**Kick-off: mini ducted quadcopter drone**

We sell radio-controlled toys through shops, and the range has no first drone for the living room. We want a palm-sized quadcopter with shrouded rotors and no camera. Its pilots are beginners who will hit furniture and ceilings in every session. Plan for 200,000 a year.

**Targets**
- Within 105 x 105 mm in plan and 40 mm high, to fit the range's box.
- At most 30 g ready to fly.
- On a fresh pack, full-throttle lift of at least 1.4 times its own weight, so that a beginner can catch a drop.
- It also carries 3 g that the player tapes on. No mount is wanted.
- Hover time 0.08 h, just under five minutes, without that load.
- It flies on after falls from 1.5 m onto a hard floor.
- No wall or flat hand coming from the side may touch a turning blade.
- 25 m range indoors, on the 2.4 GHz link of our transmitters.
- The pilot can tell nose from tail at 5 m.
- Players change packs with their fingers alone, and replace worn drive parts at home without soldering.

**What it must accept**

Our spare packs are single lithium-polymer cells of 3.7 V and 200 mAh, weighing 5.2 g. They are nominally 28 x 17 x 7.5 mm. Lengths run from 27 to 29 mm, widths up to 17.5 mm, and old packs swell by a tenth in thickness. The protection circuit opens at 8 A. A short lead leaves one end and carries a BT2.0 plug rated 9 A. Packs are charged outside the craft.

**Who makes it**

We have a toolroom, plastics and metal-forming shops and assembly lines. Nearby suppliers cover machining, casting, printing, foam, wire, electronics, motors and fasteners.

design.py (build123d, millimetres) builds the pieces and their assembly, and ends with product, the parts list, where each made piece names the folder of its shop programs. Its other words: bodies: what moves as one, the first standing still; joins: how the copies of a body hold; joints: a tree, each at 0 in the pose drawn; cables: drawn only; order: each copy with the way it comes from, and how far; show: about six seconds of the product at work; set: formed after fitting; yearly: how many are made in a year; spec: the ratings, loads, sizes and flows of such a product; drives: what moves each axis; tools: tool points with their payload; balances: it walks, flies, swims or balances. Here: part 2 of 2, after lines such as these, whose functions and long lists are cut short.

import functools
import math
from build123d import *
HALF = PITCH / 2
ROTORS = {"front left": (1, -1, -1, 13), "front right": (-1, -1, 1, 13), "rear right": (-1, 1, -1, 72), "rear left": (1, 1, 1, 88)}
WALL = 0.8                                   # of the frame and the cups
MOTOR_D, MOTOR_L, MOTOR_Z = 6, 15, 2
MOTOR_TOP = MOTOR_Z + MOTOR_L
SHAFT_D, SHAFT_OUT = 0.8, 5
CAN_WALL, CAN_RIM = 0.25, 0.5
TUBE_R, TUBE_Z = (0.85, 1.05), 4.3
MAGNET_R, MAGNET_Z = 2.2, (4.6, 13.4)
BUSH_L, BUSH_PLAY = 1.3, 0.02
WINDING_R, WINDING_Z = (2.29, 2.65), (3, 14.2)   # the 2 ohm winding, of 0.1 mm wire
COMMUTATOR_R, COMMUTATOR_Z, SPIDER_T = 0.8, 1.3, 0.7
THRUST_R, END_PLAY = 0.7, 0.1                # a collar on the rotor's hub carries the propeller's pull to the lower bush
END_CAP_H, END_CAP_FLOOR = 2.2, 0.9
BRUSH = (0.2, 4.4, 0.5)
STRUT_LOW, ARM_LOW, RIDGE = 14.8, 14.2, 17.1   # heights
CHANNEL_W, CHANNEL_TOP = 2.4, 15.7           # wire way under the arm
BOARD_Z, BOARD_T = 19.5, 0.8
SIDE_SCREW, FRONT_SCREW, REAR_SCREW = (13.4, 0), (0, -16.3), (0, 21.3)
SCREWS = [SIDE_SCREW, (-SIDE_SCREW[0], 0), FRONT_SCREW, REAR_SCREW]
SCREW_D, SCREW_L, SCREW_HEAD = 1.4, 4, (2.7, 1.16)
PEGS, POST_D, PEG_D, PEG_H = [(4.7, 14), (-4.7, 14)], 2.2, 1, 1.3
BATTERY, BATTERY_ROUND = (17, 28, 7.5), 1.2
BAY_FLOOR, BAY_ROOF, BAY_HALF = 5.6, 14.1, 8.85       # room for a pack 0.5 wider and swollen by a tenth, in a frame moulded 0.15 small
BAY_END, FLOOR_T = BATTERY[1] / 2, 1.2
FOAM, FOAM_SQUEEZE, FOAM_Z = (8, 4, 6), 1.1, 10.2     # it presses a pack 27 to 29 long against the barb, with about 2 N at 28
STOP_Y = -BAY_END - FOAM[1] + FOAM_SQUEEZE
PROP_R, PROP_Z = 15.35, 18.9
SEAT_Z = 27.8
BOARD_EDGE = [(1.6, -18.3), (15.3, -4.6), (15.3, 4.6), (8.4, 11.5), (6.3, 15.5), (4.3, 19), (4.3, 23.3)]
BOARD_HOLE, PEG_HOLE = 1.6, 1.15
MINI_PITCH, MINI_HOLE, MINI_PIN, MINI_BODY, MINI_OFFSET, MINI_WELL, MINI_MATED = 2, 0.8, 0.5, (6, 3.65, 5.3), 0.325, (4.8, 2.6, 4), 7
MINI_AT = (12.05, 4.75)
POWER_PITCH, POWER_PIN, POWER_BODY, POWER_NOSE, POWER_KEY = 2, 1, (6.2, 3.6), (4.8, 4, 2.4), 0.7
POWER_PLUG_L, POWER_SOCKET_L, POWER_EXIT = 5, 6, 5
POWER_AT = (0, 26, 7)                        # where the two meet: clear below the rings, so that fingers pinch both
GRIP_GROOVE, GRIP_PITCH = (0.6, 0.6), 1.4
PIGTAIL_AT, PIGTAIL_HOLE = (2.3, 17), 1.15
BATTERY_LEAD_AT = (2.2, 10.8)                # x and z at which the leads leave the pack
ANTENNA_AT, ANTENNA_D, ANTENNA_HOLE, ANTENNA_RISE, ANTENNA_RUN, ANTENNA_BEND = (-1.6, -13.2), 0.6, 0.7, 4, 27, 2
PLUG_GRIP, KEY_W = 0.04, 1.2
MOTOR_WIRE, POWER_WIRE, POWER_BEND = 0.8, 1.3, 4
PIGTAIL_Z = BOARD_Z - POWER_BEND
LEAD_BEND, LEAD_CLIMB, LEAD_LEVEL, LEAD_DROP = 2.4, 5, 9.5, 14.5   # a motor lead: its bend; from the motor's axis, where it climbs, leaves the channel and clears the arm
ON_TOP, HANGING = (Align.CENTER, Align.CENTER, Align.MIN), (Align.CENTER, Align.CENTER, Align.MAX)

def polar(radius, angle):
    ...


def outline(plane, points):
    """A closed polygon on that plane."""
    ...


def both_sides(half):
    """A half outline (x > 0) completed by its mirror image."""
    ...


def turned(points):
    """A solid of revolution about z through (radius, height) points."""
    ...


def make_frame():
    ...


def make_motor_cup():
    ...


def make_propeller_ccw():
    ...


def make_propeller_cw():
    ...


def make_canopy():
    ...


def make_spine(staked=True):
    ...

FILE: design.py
# ================================================================ board; z = 0 is its underside
def socket_pins():
    """The through holes of the four sockets, the pigtail and the antenna: x, y, diameter."""
    mini = [(sx * MINI_AT[0], sy * MINI_AT[1] + k * MINI_PITCH / 2, MINI_HOLE) for sx, sy, *_ in ROTORS.values() for k in (1, -1)]
    return [*mini, *((k * PIGTAIL_AT[0], PIGTAIL_AT[1], PIGTAIL_HOLE) for k in (1, -1)), (*ANTENNA_AT, ANTENNA_HOLE)]


def make_board():
    with BuildPart() as board:
        with BuildSketch():
            Polygon(*both_sides(BOARD_EDGE), align=None)
            for x, y, d in [*((*p, BOARD_HOLE) for p in SCREWS), *((*p, PEG_HOLE) for p in PEGS), *socket_pins()]:
                with Locations((x, y)):
                    Circle(d / 2, mode=Mode.SUBTRACT)
        extrude(amount=BOARD_T)
    return board.part


# ================================================================ bought parts
def make_motor_can():
    r, inside = MOTOR_D / 2, MOTOR_D / 2 - CAN_WALL
    return turned([(inside, CAN_RIM), (r, CAN_RIM), (r, MOTOR_L - 0.2), (r - 0.2, MOTOR_L), (TUBE_R[0], MOTOR_L), (TUBE_R[0], TUBE_Z), (TUBE_R[1], TUBE_Z),
                   (TUBE_R[1], MOTOR_L - CAN_WALL), (inside, MOTOR_L - CAN_WALL)])


def sleeve(inner, outer, low, high):
    return turned([(inner, low), (outer, low), (outer, high), (inner, high)])


def make_motor_magnet():
    return sleeve(TUBE_R[1], MAGNET_R, *MAGNET_Z)


def make_motor_bush():
    return sleeve(SHAFT_D / 2 + BUSH_PLAY, TUBE_R[0], 0, BUSH_L)


def make_motor_end_cap():
    r, inside = MOTOR_D / 2 - 0.05, MOTOR_D / 2 - CAN_WALL
    shell = turned([(0, 0), (r, 0), (r, CAN_RIM), (inside, CAN_RIM), (inside, END_CAP_H), (inside - 0.6, END_CAP_H), (inside - 0.6, END_CAP_FLOOR), (0, END_CAP_FLOOR)])
    with BuildPart() as cap:
        add(shell)
        with GridLocations(2 * COMMUTATOR_R + BRUSH[0], 0, 2, 1):
            with Locations((0, 0, END_CAP_H - BRUSH[2])):
                Box(*BRUSH)
    return cap.part


def make_motor_shaft():
    r, top = SHAFT_D / 2, MOTOR_L + SHAFT_OUT
    return turned([(0, END_CAP_FLOOR), (r, END_CAP_FLOOR + 0.1), (r, top - 0.1), (r - 0.1, top), (0, top)])


def make_motor_winding():
    (inner, outer), (low, high), collar = WINDING_R, WINDING_Z, TUBE_Z - END_PLAY
    return turned([(SHAFT_D / 2, COMMUTATOR_Z), (COMMUTATOR_R, COMMUTATOR_Z), (COMMUTATOR_R, low), (outer, low), (outer, high), (inner, high),
                   (inner, low + SPIDER_T), (THRUST_R, low + SPIDER_T), (THRUST_R, collar), (SHAFT_D / 2, collar)])


def make_motor_socket():
    """Hangs under the board; its pins lie along x."""
    with BuildPart() as socket:
        with Locations((0, -MINI_OFFSET, 0)):
            Box(*MINI_BODY, align=HANGING)
        with Locations((0, -MINI_OFFSET, -MINI_BODY[2])):
            Box(*MINI_WELL, align=ON_TOP, mode=Mode.SUBTRACT)
            Box(KEY_W, MINI_BODY[1], MINI_WELL[2], align=(Align.CENTER, Align.MAX, Align.MIN), mode=Mode.SUBTRACT)
        with GridLocations(MINI_PITCH, 0, 2, 1):
            with Locations((0, 0, -MINI_BODY[2] + 0.8)):
                Cylinder(MINI_PIN / 2, MINI_BODY[2] + BOARD_T, align=ON_TOP)
    return socket.part


def make_motor_plug():
    floor = MINI_WELL[2] - MINI_BODY[2]
    with BuildPart() as plug:
        with Locations((0, -MINI_OFFSET, floor)):
            Box(MINI_WELL[0] + PLUG_GRIP, *MINI_WELL[1:], align=HANGING)
            Box(KEY_W - 0.1, MINI_BODY[1] / 2, MINI_WELL[2], align=(Align.CENTER, Align.MAX, Align.MAX))
        with Locations((0, -MINI_OFFSET, -MINI_BODY[2])):
            Box(*MINI_BODY[:2], MINI_MATED - MINI_BODY[2], align=HANGING)
        with GridLocations(MINI_PITCH, 0, 2, 1):
            with Locations((0, 0, floor)):
                Cylinder(MINI_PIN / 2, MINI_WELL[2] - 0.5, align=HANGING, mode=Mode.SUBTRACT)
    return plug.part


def power_nose(grip):
    """The plug's nose, which two bevels key."""
    x, z = (POWER_NOSE[0] + grip) / 2, POWER_NOSE[2] / 2
    with BuildPart() as nose:
        extrude(outline(Plane.XZ, both_sides([(x, -z), (x, z - POWER_KEY), (x - POWER_KEY, z)])), POWER_NOSE[1], dir=(0, 1, 0))
    return nose.part


def power_body(start, length):
    """A housing along y with three grooves on each side for the fingers."""
    with BuildPart() as body:
        with Locations((0, start + length / 2)):
            Box(POWER_BODY[0], length, POWER_BODY[1])
            fillet(body.edges().filter_by(Axis.Y), 0.5)
            with GridLocations(POWER_BODY[0], GRIP_PITCH, 2, 3):
                Box(*GRIP_GROOVE, POWER_BODY[1], mode=Mode.SUBTRACT)
    return body.part


def power_pins():
    with BuildPart() as pins:
        with BuildSketch(Plane.XZ.offset(-POWER_NOSE[1])):
            with GridLocations(POWER_PITCH, 0, 2, 1):
                Circle(POWER_PIN / 2)
        extrude(amount=POWER_NOSE[1] - 0.5)
    return pins.part


def make_battery_socket():
    """Its mouth is at the origin and faces -y."""
    body, well, pins = power_body(0, POWER_SOCKET_L), power_nose(0), power_pins()
    with BuildPart() as socket:
        add(body)
        add(well, mode=Mode.SUBTRACT)
        add(pins)
    return socket.part


def make_battery_plug():
    body, nose, pins = power_body(-POWER_PLUG_L, POWER_PLUG_L), power_nose(PLUG_GRIP), power_pins()
    with BuildPart() as plug:
        add([body, nose])
        add(pins, mode=Mode.SUBTRACT)
    return plug.part


def make_foam_pad():
    """Free, before the battery squeezes it; its back is at y = 0."""
    with BuildPart() as pad:
        Box(*FOAM, align=(Align.CENTER, Align.MIN, Align.CENTER))
    return pad.part


def make_battery():
    with BuildPart() as pouch:
        Box(*BATTERY, align=ON_TOP)
        fillet(pouch.edges().filter_by(Axis.Y), BATTERY_ROUND)
    return pouch.part


def make_antenna():
    """A quarter wave of wire that stands in the board and lies back under the canopy."""
    with BuildPart() as wire:
        with BuildLine() as path:
            FilletPolyline((0, 0, -0.3), (0, 0, ANTENNA_RISE), (0, ANTENNA_RUN, ANTENNA_RISE), radius=ANTENNA_BEND)
        with BuildSketch(Plane.XY.offset(-0.3)):
            Circle(ANTENNA_D / 2)
        sweep(path=path.line)
    return wire.part


def make_screw():
    (head_d, head_h), r = SCREW_HEAD, SCREW_D / 2
    blank = turned([(0, -SCREW_L), (0.15, -SCREW_L), (r, -SCREW_L + 0.8 * SCREW_D), (r, 0), (head_d / 2, 0), (head_d / 2, 0.67), (0.95, head_h), (0, head_h)])
    with BuildPart() as screw:
        add(blank)
        with Locations((0, 0, head_h)):
            for turn in (0, 90):
                Box(1.5, 0.35, 0.6, rotation=(0, 0, turn), align=HANGING, mode=Mode.SUBTRACT)
    return screw.part


# ================================================================ places and wiring
UP, DOWN, REAR = [0, 0, 1], [0, 0, -1], [0, 1, 0]
CLOCKWISE, ANTICLOCKWISE = ([name for name, (_, _, hand, _) in ROTORS.items() if hand == way] for way in (-1, 1))


def on_axis(name, z, turn=None):
    """On that rotor's axis; x points along the outward diagonal unless a turn is given."""
    sx, sy = ROTORS[name][:2]
    return Location((sx * HALF, sy * HALF, z), (0, 0, math.degrees(math.atan2(sy, sx)) if turn is None else turn))


def at_socket(name):
    sx, sy = ROTORS[name][:2]
    return Location((sx * MINI_AT[0], sy * MINI_AT[1], BOARD_Z), (0, 0, -90 * sx))


def motor_lead(name, side):
    """From the end cap out through the cup's slot, up over the clip, along the arm's channel and up into the plug."""
    sx, sy = ROTORS[name][:2]
    root = math.sqrt(0.5)
    across = side * (MOTOR_WIRE / 2 + 0.04)
    bend, climb, level = LEAD_BEND, LEAD_CLIMB, CHANNEL_TOP - MOTOR_WIRE / 2 - 0.15
    on_arm = lambda r, z, out, up: ([HALF - (r - across) * root, HALF - (r + across) * root, z], [-out * root, -out * root, up])
    plug_y, plug_z = MINI_AT[1] - side * MINI_PITCH / 2, BOARD_Z - MINI_MATED
    sag = bend + (side + 1) * 0.5
    way = [on_arm(climb - bend * (1 + root), MOTOR_Z, root, -root), on_arm(climb - bend, MOTOR_Z - bend * (1 - root), 1, 0), on_arm(climb, MOTOR_Z + bend * root, 0, 1),
           on_arm(climb, level - bend, 0, 1), on_arm(climb + bend, level, 1, 0), on_arm(LEAD_LEVEL, level, 1, 0), on_arm(LEAD_DROP, ARM_LOW - 1, *polar(1, -30)),
           ([MINI_AT[0] + across, plug_y + sag, plug_z - sag], [0, -1, 0]), ([MINI_AT[0], plug_y, plug_z], [0, 0, 1])]
    return [["frame", [sx * x, sy * y, z], [sx * u, sy * v, w]] for (x, y, z), (u, v, w) in way]


def jog(start, end, way):
    """A lead that steps aside in two equal arcs, and runs that way before and after."""
    chord = (Vector(end) - Vector(start)).normalized()
    slant = chord * 2 * chord.dot(Vector(way)) - Vector(way)
    return [["frame", start, way], ["frame", list((Vector(start) + Vector(end)) / 2), list(slant)], ["frame", end, way]]


def battery_lead(side):
    """From the battery's rear end, over the catch, into its plug."""
    (x, z), (_, y, low) = BATTERY_LEAD_AT, POWER_AT
    return jog([side * x, BAY_END, z], [side * POWER_PITCH / 2, y - POWER_PLUG_L, low], REAR)


def pigtail_lead(side):
    """From its hole in the board back through the comb, over an arch whose slack lets the socket come off the plug, and down into the top of the socket."""
    x, y, end = side * PIGTAIL_AT[0], PIGTAIL_AT[1], POWER_AT[1] + POWER_EXIT
    pin, foot, crown = side * POWER_PITCH / 2, REAR_SCREW[1] + WALL, end - POWER_BEND
    climb = math.asin((crown - foot) / (2 * POWER_BEND))
    top = PIGTAIL_Z + 2 * POWER_BEND * (1 - math.cos(climb))
    return [["frame", [x, y, BOARD_Z], DOWN], ["frame", [x, y + POWER_BEND, PIGTAIL_Z], REAR], ["frame", [x, foot, PIGTAIL_Z], REAR],
            ["frame", [x, (foot + crown) / 2, (PIGTAIL_Z + top) / 2], [0, math.cos(climb), math.sin(climb)]], ["frame", [x, crown, top], REAR],
            *jog([x, end, top - POWER_BEND], [pin, end, POWER_AT[2] + POWER_BODY[1] / 2], DOWN)]


if __name__ == "__main__":
    cup, cw, ccw, screw = make_motor_cup(), make_propeller_cw(), make_propeller_ccw(), make_screw()
    can, magnet, bush, end_cap, shaft, winding = make_motor_can(), make_motor_magnet(), make_motor_bush(), make_motor_end_cap(), make_motor_shaft(), make_motor_winding()
    socket, plug = make_motor_socket(), make_motor_plug()
    assembly = Compound(children=[
        Location() * make_frame(),  # Frame-1
        Location() * make_canopy(),  # Canopy-1
        Location((0, 0, SEAT_Z)) * make_spine(),  # Spine-1
        *[on_axis(name, 0) * cup for name in ROTORS],  # Motor cup
        *[on_axis(name, PROP_Z, angle) * cw for name, (_, _, hand, angle) in ROTORS.items() if hand < 0],  # Propeller CW
        *[on_axis(name, PROP_Z, angle) * ccw for name, (_, _, hand, angle) in ROTORS.items() if hand > 0],  # Propeller CCW
        *[on_axis(name, MOTOR_Z) * can for name in CLOCKWISE],  # Motor can
        *[on_axis(name, MOTOR_Z) * magnet for name in CLOCKWISE],  # Motor magnet
        *[on_axis(name, z) * bush for name in CLOCKWISE for z in (MOTOR_Z + TUBE_Z, MOTOR_TOP - BUSH_L)],  # Motor bush
        *[on_axis(name, MOTOR_Z) * end_cap for name in CLOCKWISE],  # Motor end cap
        *[on_axis(name, MOTOR_Z) * shaft for name in CLOCKWISE],  # Motor shaft
        *[on_axis(name, MOTOR_Z) * winding for name in CLOCKWISE],  # Motor winding
        *[on_axis(name, MOTOR_Z) * can for name in ANTICLOCKWISE],  # Motor can CCW
        *[on_axis(name, MOTOR_Z) * magnet for name in ANTICLOCKWISE],  # Motor magnet CCW
        *[on_axis(name, z) * bush for name in ANTICLOCKWISE for z in (MOTOR_Z + TUBE_Z, MOTOR_TOP - BUSH_L)],  # Motor bush CCW
        *[on_axis(name, MOTOR_Z) * end_cap for name in ANTICLOCKWISE],  # Motor end cap CCW
        *[on_axis(name, MOTOR_Z) * shaft for name in ANTICLOCKWISE],  # Motor shaft CCW
        *[on_axis(name, MOTOR_Z) * winding for name in ANTICLOCKWISE],  # Motor winding CCW
        Location((0, 0, BOARD_Z)) * make_board(),  # Flight board-1
        *[Location((x, y, BOARD_Z + BOARD_T)) * screw for x, y in SCREWS],  # Board screw
        *[at_socket(name) * socket for name in ROTORS],  # Motor socket
        *[at_socket(name) * plug for name in ROTORS],  # Motor plug
        Location(POWER_AT) * make_battery_socket(),  # Battery socket-1
        Location(POWER_AT) * make_battery_plug(),  # Battery plug-1
        Location((*ANTENNA_AT, BOARD_Z)) * make_antenna(),  # Antenna-1
        Location((0, 0, BAY_FLOOR)) * make_battery(),  # Battery-1
        Location((0, STOP_Y, FOAM_Z)) * make_foam_pad(),  # Foam pad-1
    ])

MOTOR = "615 coreless DC motor 3.7 V 0.58 A 60000 rpm, 2 ohm winding, 0.8 mm shaft"
# Two kinds, by what their pieces' names end in: each has its brushes laid, and its plug wired, for one way of turning
MOTORS = {"": f"{MOTOR}, clockwise, red lead plus and blue minus", " CCW": f"{MOTOR}, anticlockwise, white lead plus and black minus"}
MOTOR_PIECES = {"can": ("steel", "nickel", 0.65), "magnet": ("neodymium magnet", "dark grey paint", 0.72), "bush": ("sintered bronze", "bronze", 0.015),
                "end cap": ("PA6", "white plastic", 0.06), "shaft": ("stainless steel 420", "stainless steel", 0.08), "winding": ("copper", "copper", 0.31)}
NUMBERED = list(enumerate(ROTORS, 1))
PROPELLER = dict(zip(ROTORS, ("Propeller CW-1", "Propeller CCW-1", "Propeller CW-2", "Propeller CCW-2")))
LEAD_COLOURS = {-1: ("red plastic", "blue plastic"), 1: ("white plastic", "black plastic")}
RATED_NM, PEAK_NM, RPM = 0.0003, 0.001, 42000      # at 0.58 A, at stall (1.85 A), and the speed at rated torque on 3.7 V


def motor_copy(name, piece, count=1, which=0):
    """The copy of that piece in a rotor's motor, which has count of them."""
    kind, rotors = ("", CLOCKWISE) if name in CLOCKWISE else (" CCW", ANTICLOCKWISE)
    return f"Motor {piece}{kind}-{rotors.index(name) * count + which + 1}"


def motor_parts(name):
    return [*(motor_copy(name, piece) for piece in MOTOR_PIECES if piece != "bush"), *(motor_copy(name, "bush", 2, k) for k in (0, 1))]


def spin(turns):
    """All four rotors at so many turns from the start, each in its own direction."""
    return {name: 360 * n * hand for (name, (_, _, hand, _)), n in zip(ROTORS.items(), turns)}


product = {
    "name": "Mini ducted quadcopter",
    "yearly": 200000,
    "pieces": {
        "Frame": {"folder": "frame", "material": "PP", "finish": "#2b2b2f plastic"},
        "Canopy": {"folder": "canopy", "material": "ABS", "finish": "#00c4fa plastic"},
        "Spine": {"folder": "spine", "material": "ABS", "finish": "#303032 plastic", "set": True},
        "Motor cup": {"folder": "motor_cup", "material": "PP", "finish": "#44462f plastic"},
        "Propeller CW": {"folder": "propeller_cw", "material": "PP", "finish": "#00c8fc plastic"},
        "Propeller CCW": {"folder": "propeller_ccw", "material": "PP", "finish": "#00c8fc plastic"},
        "Flight board": {"folder": "flight_board", "material": "FR4", "finish": "green plastic"},
        **{f"Motor {piece}{kind}": {"bought": motor, "material": material, "finish": finish, "grams": grams}
           for kind, motor in MOTORS.items() for piece, (material, finish, grams) in MOTOR_PIECES.items()},
        "Board screw": {"bought": f"TAPPING {SCREW_D}x{SCREW_L}"},
        "Motor socket": {"bought": "Molex Micro-Latch 53253-0270 socket, 2 poles, 2 A", "material": "PA6", "finish": "#efe9d8 plastic", "grams": 0.11},
        "Motor plug": {"bought": "Molex Micro-Latch 51065-0200 plug, 2 poles, 2 A", "material": "PA6", "finish": "white plastic", "grams": 0.08},
        "Battery socket": {"bought": "BT2.0 socket, right-angle, on a 22 AWG pigtail, 2 poles, 9 A", "material": "PA6", "finish": "white plastic", "grams": 0.3},
        "Battery plug": {"bought": "BT2.0 plug, 2 poles, 9 A", "material": "PA6", "finish": "white plastic", "grams": 0.2},
        "Foam pad": {"bought": "soft EVA foam pad 8 x 6 x 4", "material": "foam", "finish": "black foam", "grams": 0.01},
        "Antenna": {"bought": "2.4 GHz wire antenna, 31 mm", "material": "copper", "finish": "light grey plastic", "grams": 0.03},
        "Battery": {"bought": "LiPo battery 3.7 V 200 mAh 40C with protection circuit, 28 x 17 x 7.5", "material": "lithium polymer pouch", "finish": "aluminium", "grams": 5.2},
    },
    "bodies": {"frame": ["Frame-1"], **{f"{name} rotor": [motor_copy(name, "shaft"), motor_copy(name, "winding"), PROPELLER[name]] for name in ROTORS}},
    "joins": [
        ["Canopy-1", "Frame-1", "snap"], ["Spine-1", "Canopy-1", "stake"], ["Battery-1", "Frame-1", "snap"],
        ["Foam pad-1", "Frame-1", "clamp"], ["Antenna-1", "Flight board-1", "solder"], ["Battery plug-1", "Battery socket-1", "press"],
        *[join for k, name in NUMBERED for join in (
            [motor_copy(name, "can"), "Frame-1", "press"], [f"Motor cup-{k}", "Frame-1", "snap"], [f"Motor cup-{k}", motor_copy(name, "can"), "press"],
            [PROPELLER[name], motor_copy(name, "shaft"), "press"], [f"Motor socket-{k}", "Flight board-1", "solder"], [f"Motor plug-{k}", f"Motor socket-{k}", "press"])],
    ],
    "joints": [{"name": name, "type": "hinge", "on": "frame", "moves": f"{name} rotor", "at": [sx * HALF, sy * HALF, MOTOR_TOP], "axis": UP}
               for name, (sx, sy, *_) in ROTORS.items()],
    "drives": [{"joint": name, "by": [motor_copy(name, "can"), motor_copy(name, "shaft")], "rated": RATED_NM, "peak": PEAK_NM, "speed": RPM * 6, "brake": False} for name in ROTORS],
    "tools": [{"on": "Frame-1", "at": [0, 0, BAY_FLOOR - FLOOR_T], "payload_kg": 0.003}],   # it has no mount; what it lifts is taped under the cradle
    "balances": True,
    # Rails: VBAT, 3.7 V (4.2 V charged) from the battery (8 A) through its plug and socket (9 A), the pigtail and J5; 2.2 A in hover, 2.9 A at full
    #        throttle (3.4 A on a charged cell), and at most 7 A for the moment in which all four motors start or are blocked.
    #        +3V0, 30 mA from regulator U4, for controller U1, gyro and accelerometer U2 and receiver U3, all on the board.
    # Motors: front left Q1 and J1, rear right Q3 and J3, both clockwise; front right Q2 and J2, rear left Q4 and J4, both anticlockwise; plus on pin 1.
    #        Each takes 0.55 A in hover, 0.72 A at full throttle (0.85 A on a charged cell) and at most 1.9 A at stall, through a 2 A plug and a 5.7 A switch.
    #        Together they lift about 35 g on a cell at 3.7 V and 41 g on a charged one, with the cell's sag under that load.
    # Sensing: shunts R18 to R21, one under each switch, lead to four analogue inputs of U1, which stops all motors when one draws its stall current for 0.1 s.
    # Leads: 26 AWG to the motors, 22 AWG from the battery. The pack's protection circuit is the fuse, at 8 A, and guards against over- and undercharge.
    # There are no brakes, encoders or stop button, and the battery plug is the switch. Pull-downs hold the motors off at reset.
    # The controller's firmware, the transmitter and the charger are left out
    "cables": [
        *[{"d": MOTOR_WIRE, "finish": colour, "through": motor_lead(name, side)} for name, (_, _, hand, _) in ROTORS.items() for side, colour in zip((hand, -hand), LEAD_COLOURS[hand])],
        *[{"d": POWER_WIRE, "finish": colour, "through": lead(side)} for lead in (battery_lead, pigtail_lead) for side, colour in ((1, "red rubber"), (-1, "black rubber"))],
    ],
    "order": [
        {"put": ["Frame-1"]},
        {"put": ["Foam pad-1"], "from": REAR, "travel": 45},
        *[{"put": motor_parts(name), "from": DOWN, "travel": 25} for name in ROTORS],
        {"put": [f"Motor cup-{k}" for k, _ in NUMBERED], "from": DOWN, "travel": 20},
        {"group": "board", "steps": [{"put": ["Flight board-1"]},
                                     {"put": [f"Motor socket-{k}" for k, _ in NUMBERED], "from": DOWN, "travel": 8},
                                     {"put": ["Antenna-1"], "from": UP, "travel": 8}]},
        {"put": ["@board"], "from": UP, "travel": 15},
        {"put": [f"Board screw-{k}" for k in range(1, len(SCREWS) + 1)], "from": UP, "travel": 12},
        {"put": [f"Motor plug-{k}" for k, _ in NUMBERED], "from": DOWN, "travel": 20},
        {"group": "top", "steps": [{"put": ["Canopy-1"]}, {"put": ["Spine-1"], "from": UP, "travel": 8}]},
        {"put": ["@top"], "from": UP, "travel": 15},
        {"put": list(PROPELLER.values()), "from": UP, "travel": 12},
        {"put": ["Battery-1"], "from": REAR, "travel": 65},
        {"put": ["Battery plug-1"], "from": REAR, "travel": 30},
        {"put": ["Battery socket-1"], "from": REAR, "travel": 25},
    ],
    "show": [
        {"light": True, "seconds": 0.5},
        {"move": spin((1, 1, 1, 1)), "seconds": 1},
        {"move": spin((4, 4, 4, 4)), "seconds": 1.5, "steady": True},
        {"move": spin((5.5, 5.5, 6.5, 6.5)), "seconds": 1, "steady": True},
        {"move": spin((8, 7, 9, 8)), "seconds": 1, "steady": True},
        {"move": spin((9, 8, 10, 9)), "seconds": 1},
    ],
    "spec": {"grams": 24, "size": [93, 93, 33], "volts": 3.7, "watts": 8.5, "run_hours": 0.08},
}
